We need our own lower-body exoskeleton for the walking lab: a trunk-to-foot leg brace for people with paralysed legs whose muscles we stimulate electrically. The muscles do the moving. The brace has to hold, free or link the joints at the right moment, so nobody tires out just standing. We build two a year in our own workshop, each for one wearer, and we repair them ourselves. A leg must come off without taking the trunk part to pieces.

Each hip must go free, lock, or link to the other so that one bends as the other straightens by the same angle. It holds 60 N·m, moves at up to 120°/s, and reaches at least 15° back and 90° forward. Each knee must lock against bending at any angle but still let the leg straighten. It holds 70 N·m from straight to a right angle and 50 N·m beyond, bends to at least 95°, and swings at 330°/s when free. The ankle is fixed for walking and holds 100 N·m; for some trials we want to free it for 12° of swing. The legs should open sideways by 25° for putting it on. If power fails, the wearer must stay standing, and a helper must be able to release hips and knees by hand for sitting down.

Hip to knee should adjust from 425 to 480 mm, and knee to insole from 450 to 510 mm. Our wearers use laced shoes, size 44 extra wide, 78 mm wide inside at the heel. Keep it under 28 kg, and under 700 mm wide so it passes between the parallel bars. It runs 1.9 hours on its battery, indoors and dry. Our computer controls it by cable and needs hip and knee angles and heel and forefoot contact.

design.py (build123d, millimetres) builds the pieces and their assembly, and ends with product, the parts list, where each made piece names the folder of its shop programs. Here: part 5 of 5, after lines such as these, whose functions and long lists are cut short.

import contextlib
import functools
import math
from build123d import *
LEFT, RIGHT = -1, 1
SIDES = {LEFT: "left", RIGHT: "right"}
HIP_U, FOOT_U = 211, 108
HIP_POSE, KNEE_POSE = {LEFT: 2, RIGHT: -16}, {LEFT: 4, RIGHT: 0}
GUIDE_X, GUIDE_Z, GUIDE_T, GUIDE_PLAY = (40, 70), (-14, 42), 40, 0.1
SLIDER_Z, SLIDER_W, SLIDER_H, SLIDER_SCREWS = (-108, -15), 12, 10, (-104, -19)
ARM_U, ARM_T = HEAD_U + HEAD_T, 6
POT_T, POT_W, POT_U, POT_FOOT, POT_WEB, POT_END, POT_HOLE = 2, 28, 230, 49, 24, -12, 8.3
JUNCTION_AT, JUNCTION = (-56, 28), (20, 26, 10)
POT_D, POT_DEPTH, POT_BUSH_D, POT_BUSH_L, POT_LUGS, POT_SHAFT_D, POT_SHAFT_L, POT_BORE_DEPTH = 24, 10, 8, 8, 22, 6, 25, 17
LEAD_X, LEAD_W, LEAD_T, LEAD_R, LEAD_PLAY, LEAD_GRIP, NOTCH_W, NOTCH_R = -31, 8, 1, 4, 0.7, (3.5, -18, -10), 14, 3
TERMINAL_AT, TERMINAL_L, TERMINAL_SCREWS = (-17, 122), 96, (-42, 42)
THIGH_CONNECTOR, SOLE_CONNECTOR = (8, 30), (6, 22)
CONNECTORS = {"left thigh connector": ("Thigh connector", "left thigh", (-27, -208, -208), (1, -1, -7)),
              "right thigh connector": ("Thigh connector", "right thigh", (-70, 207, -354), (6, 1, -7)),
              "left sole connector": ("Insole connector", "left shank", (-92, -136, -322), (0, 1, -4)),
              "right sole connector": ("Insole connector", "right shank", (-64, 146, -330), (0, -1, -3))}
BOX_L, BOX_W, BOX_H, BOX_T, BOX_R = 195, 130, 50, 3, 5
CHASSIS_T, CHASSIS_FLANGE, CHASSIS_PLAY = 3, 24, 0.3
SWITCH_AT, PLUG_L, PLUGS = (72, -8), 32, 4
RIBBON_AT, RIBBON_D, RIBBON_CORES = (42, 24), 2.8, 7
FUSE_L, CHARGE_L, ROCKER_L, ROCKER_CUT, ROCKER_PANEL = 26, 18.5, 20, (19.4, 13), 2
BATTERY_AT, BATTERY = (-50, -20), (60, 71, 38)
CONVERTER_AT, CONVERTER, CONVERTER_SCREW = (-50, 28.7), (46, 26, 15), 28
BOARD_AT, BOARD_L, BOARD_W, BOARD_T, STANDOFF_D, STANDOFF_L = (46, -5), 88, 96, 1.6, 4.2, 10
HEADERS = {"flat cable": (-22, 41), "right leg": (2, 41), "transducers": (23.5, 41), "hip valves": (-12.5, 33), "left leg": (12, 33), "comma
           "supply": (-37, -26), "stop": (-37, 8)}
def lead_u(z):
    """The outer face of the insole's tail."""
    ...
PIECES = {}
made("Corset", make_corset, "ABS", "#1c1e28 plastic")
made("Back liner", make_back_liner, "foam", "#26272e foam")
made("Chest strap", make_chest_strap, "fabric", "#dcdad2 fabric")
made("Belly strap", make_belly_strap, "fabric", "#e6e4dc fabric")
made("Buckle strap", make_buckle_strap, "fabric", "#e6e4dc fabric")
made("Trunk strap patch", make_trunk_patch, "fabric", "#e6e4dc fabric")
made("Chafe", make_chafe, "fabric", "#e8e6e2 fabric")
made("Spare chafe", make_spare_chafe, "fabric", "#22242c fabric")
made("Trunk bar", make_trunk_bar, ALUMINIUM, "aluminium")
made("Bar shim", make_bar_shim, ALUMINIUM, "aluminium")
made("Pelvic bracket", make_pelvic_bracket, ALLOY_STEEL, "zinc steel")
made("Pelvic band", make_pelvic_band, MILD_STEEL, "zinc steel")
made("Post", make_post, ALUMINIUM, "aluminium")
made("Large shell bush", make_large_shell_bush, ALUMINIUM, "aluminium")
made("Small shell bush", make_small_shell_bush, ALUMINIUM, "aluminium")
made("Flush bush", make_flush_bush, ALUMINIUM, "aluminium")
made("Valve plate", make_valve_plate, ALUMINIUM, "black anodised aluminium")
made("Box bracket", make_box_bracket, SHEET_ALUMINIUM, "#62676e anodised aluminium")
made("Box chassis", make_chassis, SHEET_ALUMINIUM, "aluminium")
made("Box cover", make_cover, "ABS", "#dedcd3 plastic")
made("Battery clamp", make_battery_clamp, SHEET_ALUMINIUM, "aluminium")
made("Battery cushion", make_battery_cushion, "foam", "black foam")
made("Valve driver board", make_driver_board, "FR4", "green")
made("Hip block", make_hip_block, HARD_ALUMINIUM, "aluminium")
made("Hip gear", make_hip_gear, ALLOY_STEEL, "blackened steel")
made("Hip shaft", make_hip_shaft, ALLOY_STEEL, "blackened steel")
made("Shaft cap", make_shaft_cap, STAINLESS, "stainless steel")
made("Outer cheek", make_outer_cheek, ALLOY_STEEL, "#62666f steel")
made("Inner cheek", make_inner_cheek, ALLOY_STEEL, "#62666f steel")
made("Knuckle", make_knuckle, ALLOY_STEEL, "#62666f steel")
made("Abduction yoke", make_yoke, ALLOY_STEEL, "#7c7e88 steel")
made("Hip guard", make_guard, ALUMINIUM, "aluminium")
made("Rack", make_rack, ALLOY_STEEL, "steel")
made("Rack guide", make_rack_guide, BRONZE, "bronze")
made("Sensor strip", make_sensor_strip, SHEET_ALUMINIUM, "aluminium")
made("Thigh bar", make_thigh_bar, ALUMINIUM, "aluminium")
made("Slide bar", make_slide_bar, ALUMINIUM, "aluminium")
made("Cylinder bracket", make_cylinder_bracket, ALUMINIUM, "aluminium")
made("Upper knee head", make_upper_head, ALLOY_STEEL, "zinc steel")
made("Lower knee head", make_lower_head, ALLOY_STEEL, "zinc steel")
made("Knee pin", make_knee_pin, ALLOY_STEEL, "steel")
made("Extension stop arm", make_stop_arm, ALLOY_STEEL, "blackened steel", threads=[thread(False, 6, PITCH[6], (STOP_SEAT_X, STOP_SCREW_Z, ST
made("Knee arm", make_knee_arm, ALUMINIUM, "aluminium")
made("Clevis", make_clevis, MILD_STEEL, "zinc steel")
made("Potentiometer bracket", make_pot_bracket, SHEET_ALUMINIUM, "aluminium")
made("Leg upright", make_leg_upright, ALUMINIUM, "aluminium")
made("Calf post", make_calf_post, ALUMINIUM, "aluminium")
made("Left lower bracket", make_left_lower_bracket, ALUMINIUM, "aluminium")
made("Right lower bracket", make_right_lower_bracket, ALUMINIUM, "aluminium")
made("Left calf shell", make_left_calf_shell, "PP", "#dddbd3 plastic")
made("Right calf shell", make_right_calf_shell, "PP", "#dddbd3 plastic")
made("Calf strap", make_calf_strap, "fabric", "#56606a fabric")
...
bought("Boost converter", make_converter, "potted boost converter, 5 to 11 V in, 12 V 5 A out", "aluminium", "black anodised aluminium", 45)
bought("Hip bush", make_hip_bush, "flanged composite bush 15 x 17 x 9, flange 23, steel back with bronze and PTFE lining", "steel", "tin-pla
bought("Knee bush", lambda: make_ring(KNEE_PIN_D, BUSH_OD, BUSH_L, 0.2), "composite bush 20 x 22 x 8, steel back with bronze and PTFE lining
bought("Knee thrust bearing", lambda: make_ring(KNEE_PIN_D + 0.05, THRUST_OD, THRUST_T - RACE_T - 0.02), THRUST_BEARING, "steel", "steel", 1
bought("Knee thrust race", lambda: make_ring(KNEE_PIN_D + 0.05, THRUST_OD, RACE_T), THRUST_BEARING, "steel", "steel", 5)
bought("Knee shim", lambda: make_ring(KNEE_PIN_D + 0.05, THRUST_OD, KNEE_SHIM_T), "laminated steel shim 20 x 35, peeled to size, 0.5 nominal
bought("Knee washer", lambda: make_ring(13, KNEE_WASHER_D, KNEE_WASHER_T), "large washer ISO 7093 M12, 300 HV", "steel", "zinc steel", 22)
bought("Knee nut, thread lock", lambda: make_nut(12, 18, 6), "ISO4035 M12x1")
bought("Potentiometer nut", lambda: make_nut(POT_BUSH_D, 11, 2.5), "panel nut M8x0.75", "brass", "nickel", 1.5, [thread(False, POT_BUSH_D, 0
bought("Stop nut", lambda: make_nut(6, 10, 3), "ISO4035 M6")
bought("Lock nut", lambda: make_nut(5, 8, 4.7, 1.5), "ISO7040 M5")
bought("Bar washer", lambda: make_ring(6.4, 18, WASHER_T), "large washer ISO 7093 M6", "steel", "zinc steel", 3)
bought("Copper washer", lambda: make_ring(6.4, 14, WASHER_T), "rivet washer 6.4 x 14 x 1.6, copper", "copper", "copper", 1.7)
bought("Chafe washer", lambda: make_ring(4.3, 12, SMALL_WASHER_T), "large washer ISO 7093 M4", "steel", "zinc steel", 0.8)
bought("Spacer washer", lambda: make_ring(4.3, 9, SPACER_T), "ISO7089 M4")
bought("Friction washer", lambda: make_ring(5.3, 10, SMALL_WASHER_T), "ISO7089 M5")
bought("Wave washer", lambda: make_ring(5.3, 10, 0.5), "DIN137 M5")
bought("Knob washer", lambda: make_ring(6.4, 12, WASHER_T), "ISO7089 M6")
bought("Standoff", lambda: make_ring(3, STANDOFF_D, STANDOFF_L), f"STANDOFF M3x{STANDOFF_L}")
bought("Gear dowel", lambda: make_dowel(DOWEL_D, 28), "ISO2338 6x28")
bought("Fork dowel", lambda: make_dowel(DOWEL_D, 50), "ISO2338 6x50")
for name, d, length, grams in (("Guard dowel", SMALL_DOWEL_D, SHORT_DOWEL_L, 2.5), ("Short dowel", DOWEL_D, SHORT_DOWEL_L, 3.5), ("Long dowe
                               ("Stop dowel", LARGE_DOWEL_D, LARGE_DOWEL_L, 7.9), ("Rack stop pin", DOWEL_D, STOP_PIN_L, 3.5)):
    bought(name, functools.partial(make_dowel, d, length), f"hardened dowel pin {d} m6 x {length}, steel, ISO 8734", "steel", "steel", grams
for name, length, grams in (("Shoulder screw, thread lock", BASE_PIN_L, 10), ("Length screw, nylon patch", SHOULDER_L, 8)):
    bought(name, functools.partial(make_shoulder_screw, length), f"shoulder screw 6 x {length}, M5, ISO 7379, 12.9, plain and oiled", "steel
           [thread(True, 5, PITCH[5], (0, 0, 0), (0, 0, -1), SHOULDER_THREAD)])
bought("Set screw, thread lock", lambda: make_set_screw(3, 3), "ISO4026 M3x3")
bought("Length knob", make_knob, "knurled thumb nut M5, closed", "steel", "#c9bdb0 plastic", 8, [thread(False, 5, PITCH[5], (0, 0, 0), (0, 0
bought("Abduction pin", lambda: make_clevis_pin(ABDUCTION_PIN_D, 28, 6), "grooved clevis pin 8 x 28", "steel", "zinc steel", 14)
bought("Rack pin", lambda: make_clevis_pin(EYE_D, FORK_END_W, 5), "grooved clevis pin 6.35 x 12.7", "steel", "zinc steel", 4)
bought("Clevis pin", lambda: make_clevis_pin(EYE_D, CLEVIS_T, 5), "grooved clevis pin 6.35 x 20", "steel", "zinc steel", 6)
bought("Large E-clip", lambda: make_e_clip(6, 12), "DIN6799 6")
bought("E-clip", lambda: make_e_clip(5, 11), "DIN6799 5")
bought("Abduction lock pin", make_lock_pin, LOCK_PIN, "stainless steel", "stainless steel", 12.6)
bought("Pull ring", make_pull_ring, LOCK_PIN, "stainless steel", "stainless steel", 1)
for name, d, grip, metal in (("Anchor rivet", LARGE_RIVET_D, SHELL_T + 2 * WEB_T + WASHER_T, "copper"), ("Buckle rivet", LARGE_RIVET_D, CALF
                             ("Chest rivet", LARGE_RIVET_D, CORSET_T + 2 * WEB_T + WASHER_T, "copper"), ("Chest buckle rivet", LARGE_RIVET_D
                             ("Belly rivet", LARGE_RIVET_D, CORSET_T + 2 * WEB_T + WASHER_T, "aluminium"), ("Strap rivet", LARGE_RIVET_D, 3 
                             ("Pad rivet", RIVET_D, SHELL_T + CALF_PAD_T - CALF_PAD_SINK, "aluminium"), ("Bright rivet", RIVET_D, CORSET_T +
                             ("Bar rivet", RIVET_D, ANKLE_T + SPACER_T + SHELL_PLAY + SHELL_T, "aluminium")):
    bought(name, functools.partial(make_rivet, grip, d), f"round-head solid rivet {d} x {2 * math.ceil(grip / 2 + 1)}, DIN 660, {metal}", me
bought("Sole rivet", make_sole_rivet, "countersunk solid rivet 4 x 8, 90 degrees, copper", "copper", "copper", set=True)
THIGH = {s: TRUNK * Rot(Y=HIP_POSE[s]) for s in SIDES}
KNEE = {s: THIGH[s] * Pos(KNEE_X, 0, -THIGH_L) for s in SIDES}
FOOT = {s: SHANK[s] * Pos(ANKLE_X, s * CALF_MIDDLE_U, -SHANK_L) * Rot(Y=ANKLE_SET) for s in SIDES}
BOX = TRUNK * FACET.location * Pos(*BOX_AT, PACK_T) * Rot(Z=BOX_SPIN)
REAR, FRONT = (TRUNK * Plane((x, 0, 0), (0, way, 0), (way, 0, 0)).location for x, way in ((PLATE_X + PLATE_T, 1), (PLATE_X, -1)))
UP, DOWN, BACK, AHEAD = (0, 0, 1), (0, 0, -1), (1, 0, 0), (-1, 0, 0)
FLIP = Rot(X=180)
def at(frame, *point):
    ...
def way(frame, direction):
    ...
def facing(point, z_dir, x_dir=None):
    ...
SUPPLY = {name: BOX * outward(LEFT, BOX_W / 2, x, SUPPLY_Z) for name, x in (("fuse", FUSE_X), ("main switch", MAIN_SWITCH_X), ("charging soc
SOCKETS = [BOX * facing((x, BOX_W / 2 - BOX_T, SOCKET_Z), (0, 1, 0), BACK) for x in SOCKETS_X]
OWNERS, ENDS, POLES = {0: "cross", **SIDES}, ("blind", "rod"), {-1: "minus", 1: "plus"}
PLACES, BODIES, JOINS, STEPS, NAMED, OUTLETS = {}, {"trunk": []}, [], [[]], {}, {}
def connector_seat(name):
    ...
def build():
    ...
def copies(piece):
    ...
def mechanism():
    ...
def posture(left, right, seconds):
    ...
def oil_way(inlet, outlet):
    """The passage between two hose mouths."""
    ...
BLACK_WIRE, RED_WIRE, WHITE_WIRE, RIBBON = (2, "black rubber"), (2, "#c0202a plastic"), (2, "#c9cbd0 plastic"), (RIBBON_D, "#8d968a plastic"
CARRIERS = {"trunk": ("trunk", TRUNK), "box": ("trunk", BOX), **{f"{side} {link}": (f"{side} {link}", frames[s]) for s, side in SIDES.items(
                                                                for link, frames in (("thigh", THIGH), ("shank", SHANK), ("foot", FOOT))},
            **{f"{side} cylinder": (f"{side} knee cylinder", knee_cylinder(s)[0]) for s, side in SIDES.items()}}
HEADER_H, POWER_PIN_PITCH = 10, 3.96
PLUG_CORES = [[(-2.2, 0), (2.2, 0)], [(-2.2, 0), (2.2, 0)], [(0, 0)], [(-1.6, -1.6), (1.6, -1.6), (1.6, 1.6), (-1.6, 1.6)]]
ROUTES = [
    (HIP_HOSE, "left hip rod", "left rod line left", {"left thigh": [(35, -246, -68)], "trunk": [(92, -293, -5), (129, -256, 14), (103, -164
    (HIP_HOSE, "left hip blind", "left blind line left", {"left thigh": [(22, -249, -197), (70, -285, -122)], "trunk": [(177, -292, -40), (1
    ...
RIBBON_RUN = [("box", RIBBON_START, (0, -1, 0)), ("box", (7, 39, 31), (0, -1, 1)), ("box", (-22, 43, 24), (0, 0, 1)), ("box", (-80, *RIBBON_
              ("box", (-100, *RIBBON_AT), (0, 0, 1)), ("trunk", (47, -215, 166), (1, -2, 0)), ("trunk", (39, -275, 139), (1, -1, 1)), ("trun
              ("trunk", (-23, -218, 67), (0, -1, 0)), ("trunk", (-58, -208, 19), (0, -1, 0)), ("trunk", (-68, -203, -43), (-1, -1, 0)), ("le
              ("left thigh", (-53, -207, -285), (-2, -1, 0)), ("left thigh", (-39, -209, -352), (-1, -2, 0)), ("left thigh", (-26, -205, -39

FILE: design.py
def terminals():
    """Where the leads end, each with its Z along the lead."""
    ends = {}
    for k, seat in enumerate(SOCKETS):
        ends[f"socket {k + 1}"] = ("trunk", seat * Pos(Z=-7.5) * FLIP)
    for k, cores in enumerate(PLUG_CORES):
        ends.update({f"plug {k + 1}{letter}": ("trunk", SOCKETS[k] * Pos(*core, PLUG_L)) for letter, core in zip("abcd", cores)})
    board = BOX * Pos(*BOARD_AT, STANDOFF_L + BOARD_T + HEADER_H)
    ends.update({f"header {name}": ("trunk", board * Pos(*point)) for name, point in HEADERS.items()})
    for k, pin in enumerate(("battery", "minus", "plus"), -1):
        ends[f"header supply {pin}"] = ("trunk", board * Pos(*HEADERS["supply"]) * Pos(Y=POWER_PIN_PITCH * k))
    for k, pole in POLES.items():
        ends[f"header stop {pole}"] = ("trunk", board * Pos(*HEADERS["stop"]) * Pos(Y=POWER_PIN_PITCH / 2 * k))
        ends[f"battery {pole}"] = ("trunk", BOX * facing((BATTERY_AT[0] + BATTERY[0] / 2, BATTERY_AT[1] + 20 + 2 * k, CHASSIS_T + BATTERY[2] - 12), BACK))
        ends[f"converter in {pole}"] = ("trunk", BOX * Pos(CONVERTER_AT[0] + 10, CONVERTER_AT[1] + 3 * k, CHASSIS_T + CONVERTER[2]))
        ends[f"converter out {pole}"] = ("trunk", BOX * facing((CONVERTER_AT[0] + CONVERTER[0] / 2, CONVERTER_AT[1] + 3 * k, CHASSIS_T + 11), BACK))
        ends[f"switch {pole}"] = ("trunk", BOX * facing((SWITCH_AT[0] + 3 * k, SWITCH_AT[1] - 0.4, BOX_H - BOX_T - 13), (0, -1, 0)))
    for name, seat, x, depth in (("fuse in", "fuse", 0, FUSE_L), ("main switch in", "main switch", 0, ROCKER_L), ("main switch out", "main switch", 7, ROCKER_L),
                                 ("charging socket plus", "charging socket", 0, CHARGE_L), ("charging socket minus", "charging socket", 4, CHARGE_L)):
        ends[name] = ("trunk", SUPPLY[seat] * Pos(x, 0, -depth) * FLIP)
    for name, depth in (("fuse out", FUSE_L - 9), ("fuse charge", FUSE_L - 6)):
        ends[name] = ("trunk", SUPPLY["fuse"] * facing((4.5, 0, -depth), BACK))
    ends["main switch sense"] = ("trunk", SUPPLY["main switch"] * facing((7.4, 0, 2.5 - ROCKER_L), BACK))
    ends["battery return"] = ends["battery minus"][0], ends["battery minus"][1] * Pos(Y=3)
    for k in range(12):
        ends[f"terminal {k + 1}"] = ("trunk", REAR * facing((TERMINAL_AT[0] + 6 * (k - 5.5), TERMINAL_AT[1] + (9 if k > 3 else -9), 9), (0, 1 if k > 3 else -1, 0)))
    ends["terminal feed"] = ("trunk", REAR * Pos(TERMINAL_AT[0] + 3, TERMINAL_AT[1], 13))
    for name, (piece, link, *_) in CONNECTORS.items():
        length = (THIGH_CONNECTOR if piece == "Thigh connector" else SOLE_CONNECTOR)[1]
        for end, turn in (("in", FLIP), ("out", Location())):
            ends[f"{name} {end}"] = (link, connector_seat(name) * turn * Pos(Z=length / 2))
    for s, side in SIDES.items():
        junction, thigh = KNEE[s] * Pos(JUNCTION_AT[0], s * (ARM_U + JUNCTION[2] / 2), JUNCTION_AT[1]), f"{side} thigh"
        ends[f"{side} junction"] = (thigh, junction * Pos(0, s * 3, JUNCTION[1] / 2))
        for x, name in ((-7, "sole"), (-2, "minus"), (2, "plus"), (7, "knee")):
            ends[f"{side} junction {name}"] = (thigh, junction * Pos(x, 0, -JUNCTION[1] / 2) * FLIP)
        ends[f"{side} knee potentiometer"] = (thigh, KNEE[s] * Pos(0, s * (POT_U + POT_T + 3), POT_LUGS))
        ends[f"{side} hip potentiometer"] = (f"{side} hip fork", THIGH[s] * facing((GUIDE_X[1] - SLIDER_H / 2, s * (HIP_U - SLIDER_W / 2), SLIDER_Z[1] - 14), (0, -s, 0)))
        ends[f"{side} insole"] = (f"{side} foot", FOOT[s] * Pos(LEAD_X, s * (lead_u(LEAD_GRIP[1]) - LEAD_T / 2), LEAD_GRIP[2]))
    return {**OUTLETS, **ends}


def tangents(points, first, last):
    return [first, *(((b - a).normalized() + (c - b).normalized()).normalized() for a, b, c in zip(points, points[1:], points[2:])), last]


def cable(kind, bodies, points, ways):
    return {"d": kind[0], "finish": kind[1], "through": [[body, list(point), list(along)] for body, point, along in zip(bodies, points, ways)]}


def harness():
    ends, cables = terminals(), []
    for kind, start, end, run in ROUTES:
        (first_body, first), (last_body, last) = ends[start], ends[end]
        bodies = [first_body, *(CARRIERS[name][0] for name, points in run.items() for _ in points), last_body]
        points = [first.position, *(at(CARRIERS[name][1], *point) for name, points in run.items() for point in points), last.position]
        ways = tangents(points, way(first, UP), way(last, DOWN))
        if end.startswith("header"):
            bodies, points, ways = bodies + ["trunk"], points + [at(last, 0, 0, -HEADER_H)], ways + ways[-1:]
        cables.append(cable(kind, bodies, points, ways))
    spine = [at(CARRIERS[name][1], *point) for name, point, _ in RIBBON_RUN]
    ways = tangents(spine, way(BOX, UP), way(KNEE[LEFT], DOWN))
    aside = [along.cross(way(CARRIERS[name][1], face)).normalized() for along, (name, _, face) in zip(ways, RIBBON_RUN)]
    for core in range(RIBBON_CORES):
        points = [point + across * RIBBON_D * (core - (RIBBON_CORES - 1) / 2) for point, across in zip(spine, aside)]
        cables.append(cable(RIBBON, [CARRIERS[name][0] for name, _, _ in RIBBON_RUN], points, ways))
    return cables


if __name__ == "__main__":
    build()
    assembly = Compound(children=[
        *copies("Corset"),  # Corset
        *copies("Back liner"),  # Back liner
        *copies("Chest strap"),  # Chest strap
        *copies("Belly strap"),  # Belly strap
        *copies("Buckle strap"),  # Buckle strap
        *copies("Trunk strap patch"),  # Trunk strap patch
        *copies("Chafe"),  # Chafe
        *copies("Spare chafe"),  # Spare chafe
        *copies("Trunk bar"),  # Trunk bar
        *copies("Bar shim"),  # Bar shim
        *copies("Pelvic bracket"),  # Pelvic bracket
        *copies("Pelvic band"),  # Pelvic band
        *copies("Post"),  # Post
        *copies("Large shell bush"),  # Large shell bush
        *copies("Small shell bush"),  # Small shell bush
        *copies("Flush bush"),  # Flush bush
        *copies("Valve plate"),  # Valve plate
        *copies("Box bracket"),  # Box bracket
        *copies("Box chassis"),  # Box chassis
        *copies("Box cover"),  # Box cover
        *copies("Battery clamp"),  # Battery clamp
        *copies("Battery cushion"),  # Battery cushion
        *copies("Valve driver board"),  # Valve driver board
        *copies("Hip block"),  # Hip block
        *copies("Hip gear"),  # Hip gear
        *copies("Hip shaft"),  # Hip shaft
        *copies("Shaft cap"),  # Shaft cap
        *copies("Outer cheek"),  # Outer cheek
        *copies("Inner cheek"),  # Inner cheek
        *copies("Knuckle"),  # Knuckle
        *copies("Abduction yoke"),  # Abduction yoke
        *copies("Hip guard"),  # Hip guard
        *copies("Rack"),  # Rack
        *copies("Rack guide"),  # Rack guide
        *copies("Sensor strip"),  # Sensor strip
        *copies("Thigh bar"),  # Thigh bar
        *copies("Slide bar"),  # Slide bar
        *copies("Cylinder bracket"),  # Cylinder bracket
        *copies("Upper knee head"),  # Upper knee head
        *copies("Lower knee head"),  # Lower knee head
        *copies("Knee pin"),  # Knee pin
        *copies("Extension stop arm"),  # Extension stop arm
        *copies("Knee arm"),  # Knee arm
        *copies("Clevis"),  # Clevis
        *copies("Potentiometer bracket"),  # Potentiometer bracket
        *copies("Leg upright"),  # Leg upright
        *copies("Calf post"),  # Calf post
        *copies("Left lower bracket"),  # Left lower bracket
        *copies("Right lower bracket"),  # Right lower bracket
        *copies("Left calf shell"),  # Left calf shell
        *copies("Right calf shell"),  # Right calf shell
        *copies("Calf strap"),  # Calf strap
        *copies("Strap patch"),  # Strap patch
        *copies("Shin pad"),  # Shin pad
        *copies("Calf pad"),  # Calf pad
        *copies("Ankle bar"),  # Ankle bar
        *copies("Left stirrup"),  # Left stirrup
        *copies("Right stirrup"),  # Right stirrup
        *copies("Ankle friction bar"),  # Ankle friction bar
        *copies("Ankle screw, thread lock"),  # Ankle screw, thread lock
        *copies("Foot shell"),  # Foot shell
        *copies("Left shoe"),  # Left shoe
        *copies("Right shoe"),  # Right shoe
        *copies("Left sensor insole"),  # Left sensor insole
        *copies("Right sensor insole"),  # Right sensor insole
        *copies("Strap loop"),  # Strap loop
        *copies("Trunk buckle"),  # Trunk buckle
        *copies("Calf buckle"),  # Calf buckle
        *copies("Hip cylinder"),  # Hip cylinder
        *copies("Hip cylinder rod"),  # Hip cylinder rod
        *copies("Knee cylinder"),  # Knee cylinder
        *copies("Knee cylinder rod"),  # Knee cylinder rod
        *copies("Rod end"),  # Rod end
        *copies("Rod fork end"),  # Rod fork end
        *copies("Jam nut"),  # Jam nut
        *copies("Lock valve"),  # Lock valve
        *copies("Lock valve coil"),  # Lock valve coil
        *copies("Release valve"),  # Release valve
        *copies("Release valve coil"),  # Release valve coil
        *copies("Knee valve"),  # Knee valve
        *copies("Knee valve coil"),  # Knee valve coil
        *copies("Cross valve"),  # Cross valve
        *copies("Cross valve coil"),  # Cross valve coil
        *copies("Accumulator"),  # Accumulator
        *copies("Accumulator piston"),  # Accumulator piston
        *copies("Street elbow"),  # Street elbow
        *copies("Street tee"),  # Street tee
        *copies("Street cross"),  # Street cross
        *copies("Branch tee"),  # Branch tee
        *copies("Hose elbow"),  # Hose elbow
        *copies("Large hose elbow"),  # Large hose elbow
        *copies("Bleed elbow"),  # Bleed elbow
        *copies("Hex nipple"),  # Hex nipple
        *copies("Port adapter"),  # Port adapter
        *copies("Long port adapter"),  # Long port adapter
        *copies("Pipe extension"),  # Pipe extension
        *copies("Quick-release nipple"),  # Quick-release nipple
        *copies("Bulkhead coupling"),  # Bulkhead coupling
        *copies("Panel nut"),  # Panel nut
        *copies("Pressure transducer"),  # Pressure transducer
        *copies("Hip potentiometer"),  # Hip potentiometer
        *copies("Hip potentiometer wiper"),  # Hip potentiometer wiper
        *copies("Knee potentiometer"),  # Knee potentiometer
        *copies("Knee potentiometer shaft"),  # Knee potentiometer shaft
        *copies("Terminal strip"),  # Terminal strip
        *copies("Knee junction"),  # Knee junction
        *copies("Thigh connector"),  # Thigh connector
        *copies("Insole connector"),  # Insole connector
        *copies("Lead tie"),  # Lead tie
        *copies("Cylinder tie"),  # Cylinder tie
        *copies("Harness socket, 5-way"),  # Harness socket, 5-way
        *copies("Harness plug, 5-way"),  # Harness plug, 5-way
        *copies("Harness socket, 8-way"),  # Harness socket, 8-way
        *copies("Harness plug, 8-way"),  # Harness plug, 8-way
        *copies("Harness socket, 12-way"),  # Harness socket, 12-way
        *copies("Harness plug, 12-way"),  # Harness plug, 12-way
        *copies("Harness socket, 6-way"),  # Harness socket, 6-way
        *copies("Harness plug, 6-way"),  # Harness plug, 6-way
        *copies("Harness socket, 14-way"),  # Harness socket, 14-way
        *copies("Harness socket, 19-way"),  # Harness socket, 19-way
        *copies("Emergency stop switch"),  # Emergency stop switch
        *copies("Switch nut"),  # Switch nut
        *copies("Main switch"),  # Main switch
        *copies("Battery fuse"),  # Battery fuse
        *copies("Charging socket"),  # Charging socket
        *copies("Small panel nut"),  # Small panel nut
        *copies("Flat cable grommet"),  # Flat cable grommet
        *copies("Battery"),  # Battery
        *copies("Boost converter"),  # Boost converter
        *copies("Hip bush"),  # Hip bush
        *copies("Knee bush"),  # Knee bush
        *copies("Knee thrust bearing"),  # Knee thrust bearing
        *copies("Knee thrust race"),  # Knee thrust race
        *copies("Knee shim"),  # Knee shim
        *copies("Knee washer"),  # Knee washer
        *copies("Knee nut, thread lock"),  # Knee nut, thread lock
        *copies("Potentiometer nut"),  # Potentiometer nut
        *copies("Stop nut"),  # Stop nut
        *copies("Lock nut"),  # Lock nut
        *copies("Bar washer"),  # Bar washer
        *copies("Copper washer"),  # Copper washer
        *copies("Chafe washer"),  # Chafe washer
        *copies("Spacer washer"),  # Spacer washer
        *copies("Friction washer"),  # Friction washer
        *copies("Wave washer"),  # Wave washer
        *copies("Knob washer"),  # Knob washer
        *copies("Standoff"),  # Standoff
        *copies("Gear dowel"),  # Gear dowel
        *copies("Fork dowel"),  # Fork dowel
        *copies("Guard dowel"),  # Guard dowel
        *copies("Short dowel"),  # Short dowel
        *copies("Long dowel"),  # Long dowel
        *copies("Stop dowel"),  # Stop dowel
        *copies("Rack stop pin"),  # Rack stop pin
        *copies("Shoulder screw, thread lock"),  # Shoulder screw, thread lock
        *copies("Length screw, nylon patch"),  # Length screw, nylon patch
        *copies("Set screw, thread lock"),  # Set screw, thread lock
        *copies("Length knob"),  # Length knob
        *copies("Abduction pin"),  # Abduction pin
        *copies("Rack pin"),  # Rack pin
        *copies("Clevis pin"),  # Clevis pin
        *copies("Large E-clip"),  # Large E-clip
        *copies("E-clip"),  # E-clip
        *copies("Abduction lock pin"),  # Abduction lock pin
        *copies("Pull ring"),  # Pull ring
        *copies("Anchor rivet"),  # Anchor rivet
        *copies("Buckle rivet"),  # Buckle rivet
        *copies("Chest rivet"),  # Chest rivet
        *copies("Chest buckle rivet"),  # Chest buckle rivet
        *copies("Belly rivet"),  # Belly rivet
        *copies("Strap rivet"),  # Strap rivet
        *copies("Pad rivet"),  # Pad rivet
        *copies("Bright rivet"),  # Bright rivet
        *copies("Bar rivet"),  # Bar rivet
        *copies("Sole rivet"),  # Sole rivet
        *copies("Button screw M5x20"),  # Button screw M5x20
        *copies("Button screw M5x16"),  # Button screw M5x16
        *copies("Button screw M5x16, nylon patch"),  # Button screw M5x16, nylon patch
        *copies("Countersunk screw M5x20, nylon patch"),  # Countersunk screw M5x20, nylon patch
        *copies("Button screw M4x10, thread lock"),  # Button screw M4x10, thread lock
        *copies("Button screw M3x8, nylon patch"),  # Button screw M3x8, nylon patch
        *copies("Button screw M5x16, thread lock"),  # Button screw M5x16, thread lock
        *copies("Button screw M3x6, nylon patch"),  # Button screw M3x6, nylon patch
        *copies("Button screw M3x5, nylon patch"),  # Button screw M3x5, nylon patch
        *copies("Countersunk screw M4x10, nylon patch"),  # Countersunk screw M4x10, nylon patch
        *copies("Countersunk screw M5x16, nylon patch"),  # Countersunk screw M5x16, nylon patch
        *copies("Button screw M6x16, nylon patch"),  # Button screw M6x16, nylon patch
        *copies("Cap screw M5x20, thread lock"),  # Cap screw M5x20, thread lock
        *copies("Countersunk screw M5x16, thread lock"),  # Countersunk screw M5x16, thread lock
        *copies("Cap screw M5x40, thread lock"),  # Cap screw M5x40, thread lock
        *copies("Cap screw M5x45, thread lock"),  # Cap screw M5x45, thread lock
        *copies("Cap screw M5x25, thread lock"),  # Cap screw M5x25, thread lock
        *copies("Button screw M4x8, thread lock"),  # Button screw M4x8, thread lock
        *copies("Button screw M5x35, thread lock"),  # Button screw M5x35, thread lock
        *copies("Button screw M5x12, thread lock"),  # Button screw M5x12, thread lock
        *copies("Button screw M5x20, thread lock"),  # Button screw M5x20, thread lock
        *copies("Button screw M5x30, thread lock"),  # Button screw M5x30, thread lock
        *copies("Hexagon screw M6x40"),  # Hexagon screw M6x40
        *copies("Cap screw M6x20, thread lock"),  # Cap screw M6x20, thread lock
        *copies("Countersunk screw M5x8, nylon patch"),  # Countersunk screw M5x8, nylon patch
        *copies("Countersunk screw M5x25, nylon patch"),  # Countersunk screw M5x25, nylon patch
        *copies("Countersunk screw M5x45, nylon patch"),  # Countersunk screw M5x45, nylon patch
        *copies("Cap screw M6x16, nylon patch"),  # Cap screw M6x16, nylon patch
    ])

    product = {
        "name": "Hydraulic hip and knee exoskeleton for walking with stimulated muscles",
        "yearly": 2,
        "pieces": {name: facts for name, (_, facts) in PIECES.items()},
        "bodies": BODIES,
        "joins": JOINS,
        **mechanism(),
        "balances": True,  # it walks and stands only on its wearer, who balances it
        # Rails: the 7.2 V 47.5 Wh battery (8 A at most) feeds the boost converter through a 10 A fuse and the main switch; the charging socket lies between these two.
        # The converter's 12 V 5 A pass the board's 5 A fuse. Valves, 12 V 3.5 A with the six that can be on at once: stop switch, branch fuse, 7 W coil,
        # AO3400A switch with an SS14 across the coil. The branch fuses are 1 A for each knee (contacts of 2 A) and 2.5 A for each three hip coils (contacts of 3 A).
        # With the stop switch off the hips are coupled, and the knees lock against bending; the valves' levers then free them for sitting down.
        # Sensors, 5 V 0.1 A: L7805 on the 12 V rail. Leads with several cores are drawn as one, and coil wires end on the coils' faces
        # Plug 1 (J3), left leg: a lead to the knee junction for the knee coil, and one to the hip potentiometer. Flat cable (J9): left knee potentiometer and insole.
        # Plug 2 (J4), right leg: a lead to the knee junction for knee coil, knee potentiometer and insole, and one to the hip potentiometer.
        # Plug 3 (J5): the terminal strip and the six hip coils. Plug 4 (J6): the four transducers.
        # Sockets 5 and 6 (J7, J8) take the tether of the laboratory's computer: eight valve commands in; twelve sensors and the battery's voltage out.
        "cables": harness(),
        "order": STEPS[0],
        "show": [posture((-2, 0), (-2, 45), 0.6), posture((-10, 0), (22, 62), 0.7), posture((-16, 0), (16, 4), 0.7), posture((-2, 45), (-2, 0), 0.7), posture((22, 62), (-10, 0), 0.7),
                 posture((65, 65), (-6, 0), 1), posture((16, 10), (-14, 0), 0.9), posture(*((HIP_POSE[s], KNEE_POSE[s]) for s in SIDES), 0.7)],
        "spec": {"grams": 22600, "volts": 12, "watts": 21, "run_hours": 1.9,  # the mass is an estimate; three coils are on, on average, while it walks
                 "loads": [{"joint": "left knee", "newton_metres": 70}, {"joint": "left hip", "newton_metres": 60}, {"joint": "left ankle", "newton_metres": 100}],
                 "flows": [oil_way("cross valve blind left", "cross valve blind right"), oil_way("left valve rod left", "left valve rod right")]},  # the second only with its coil on
    }
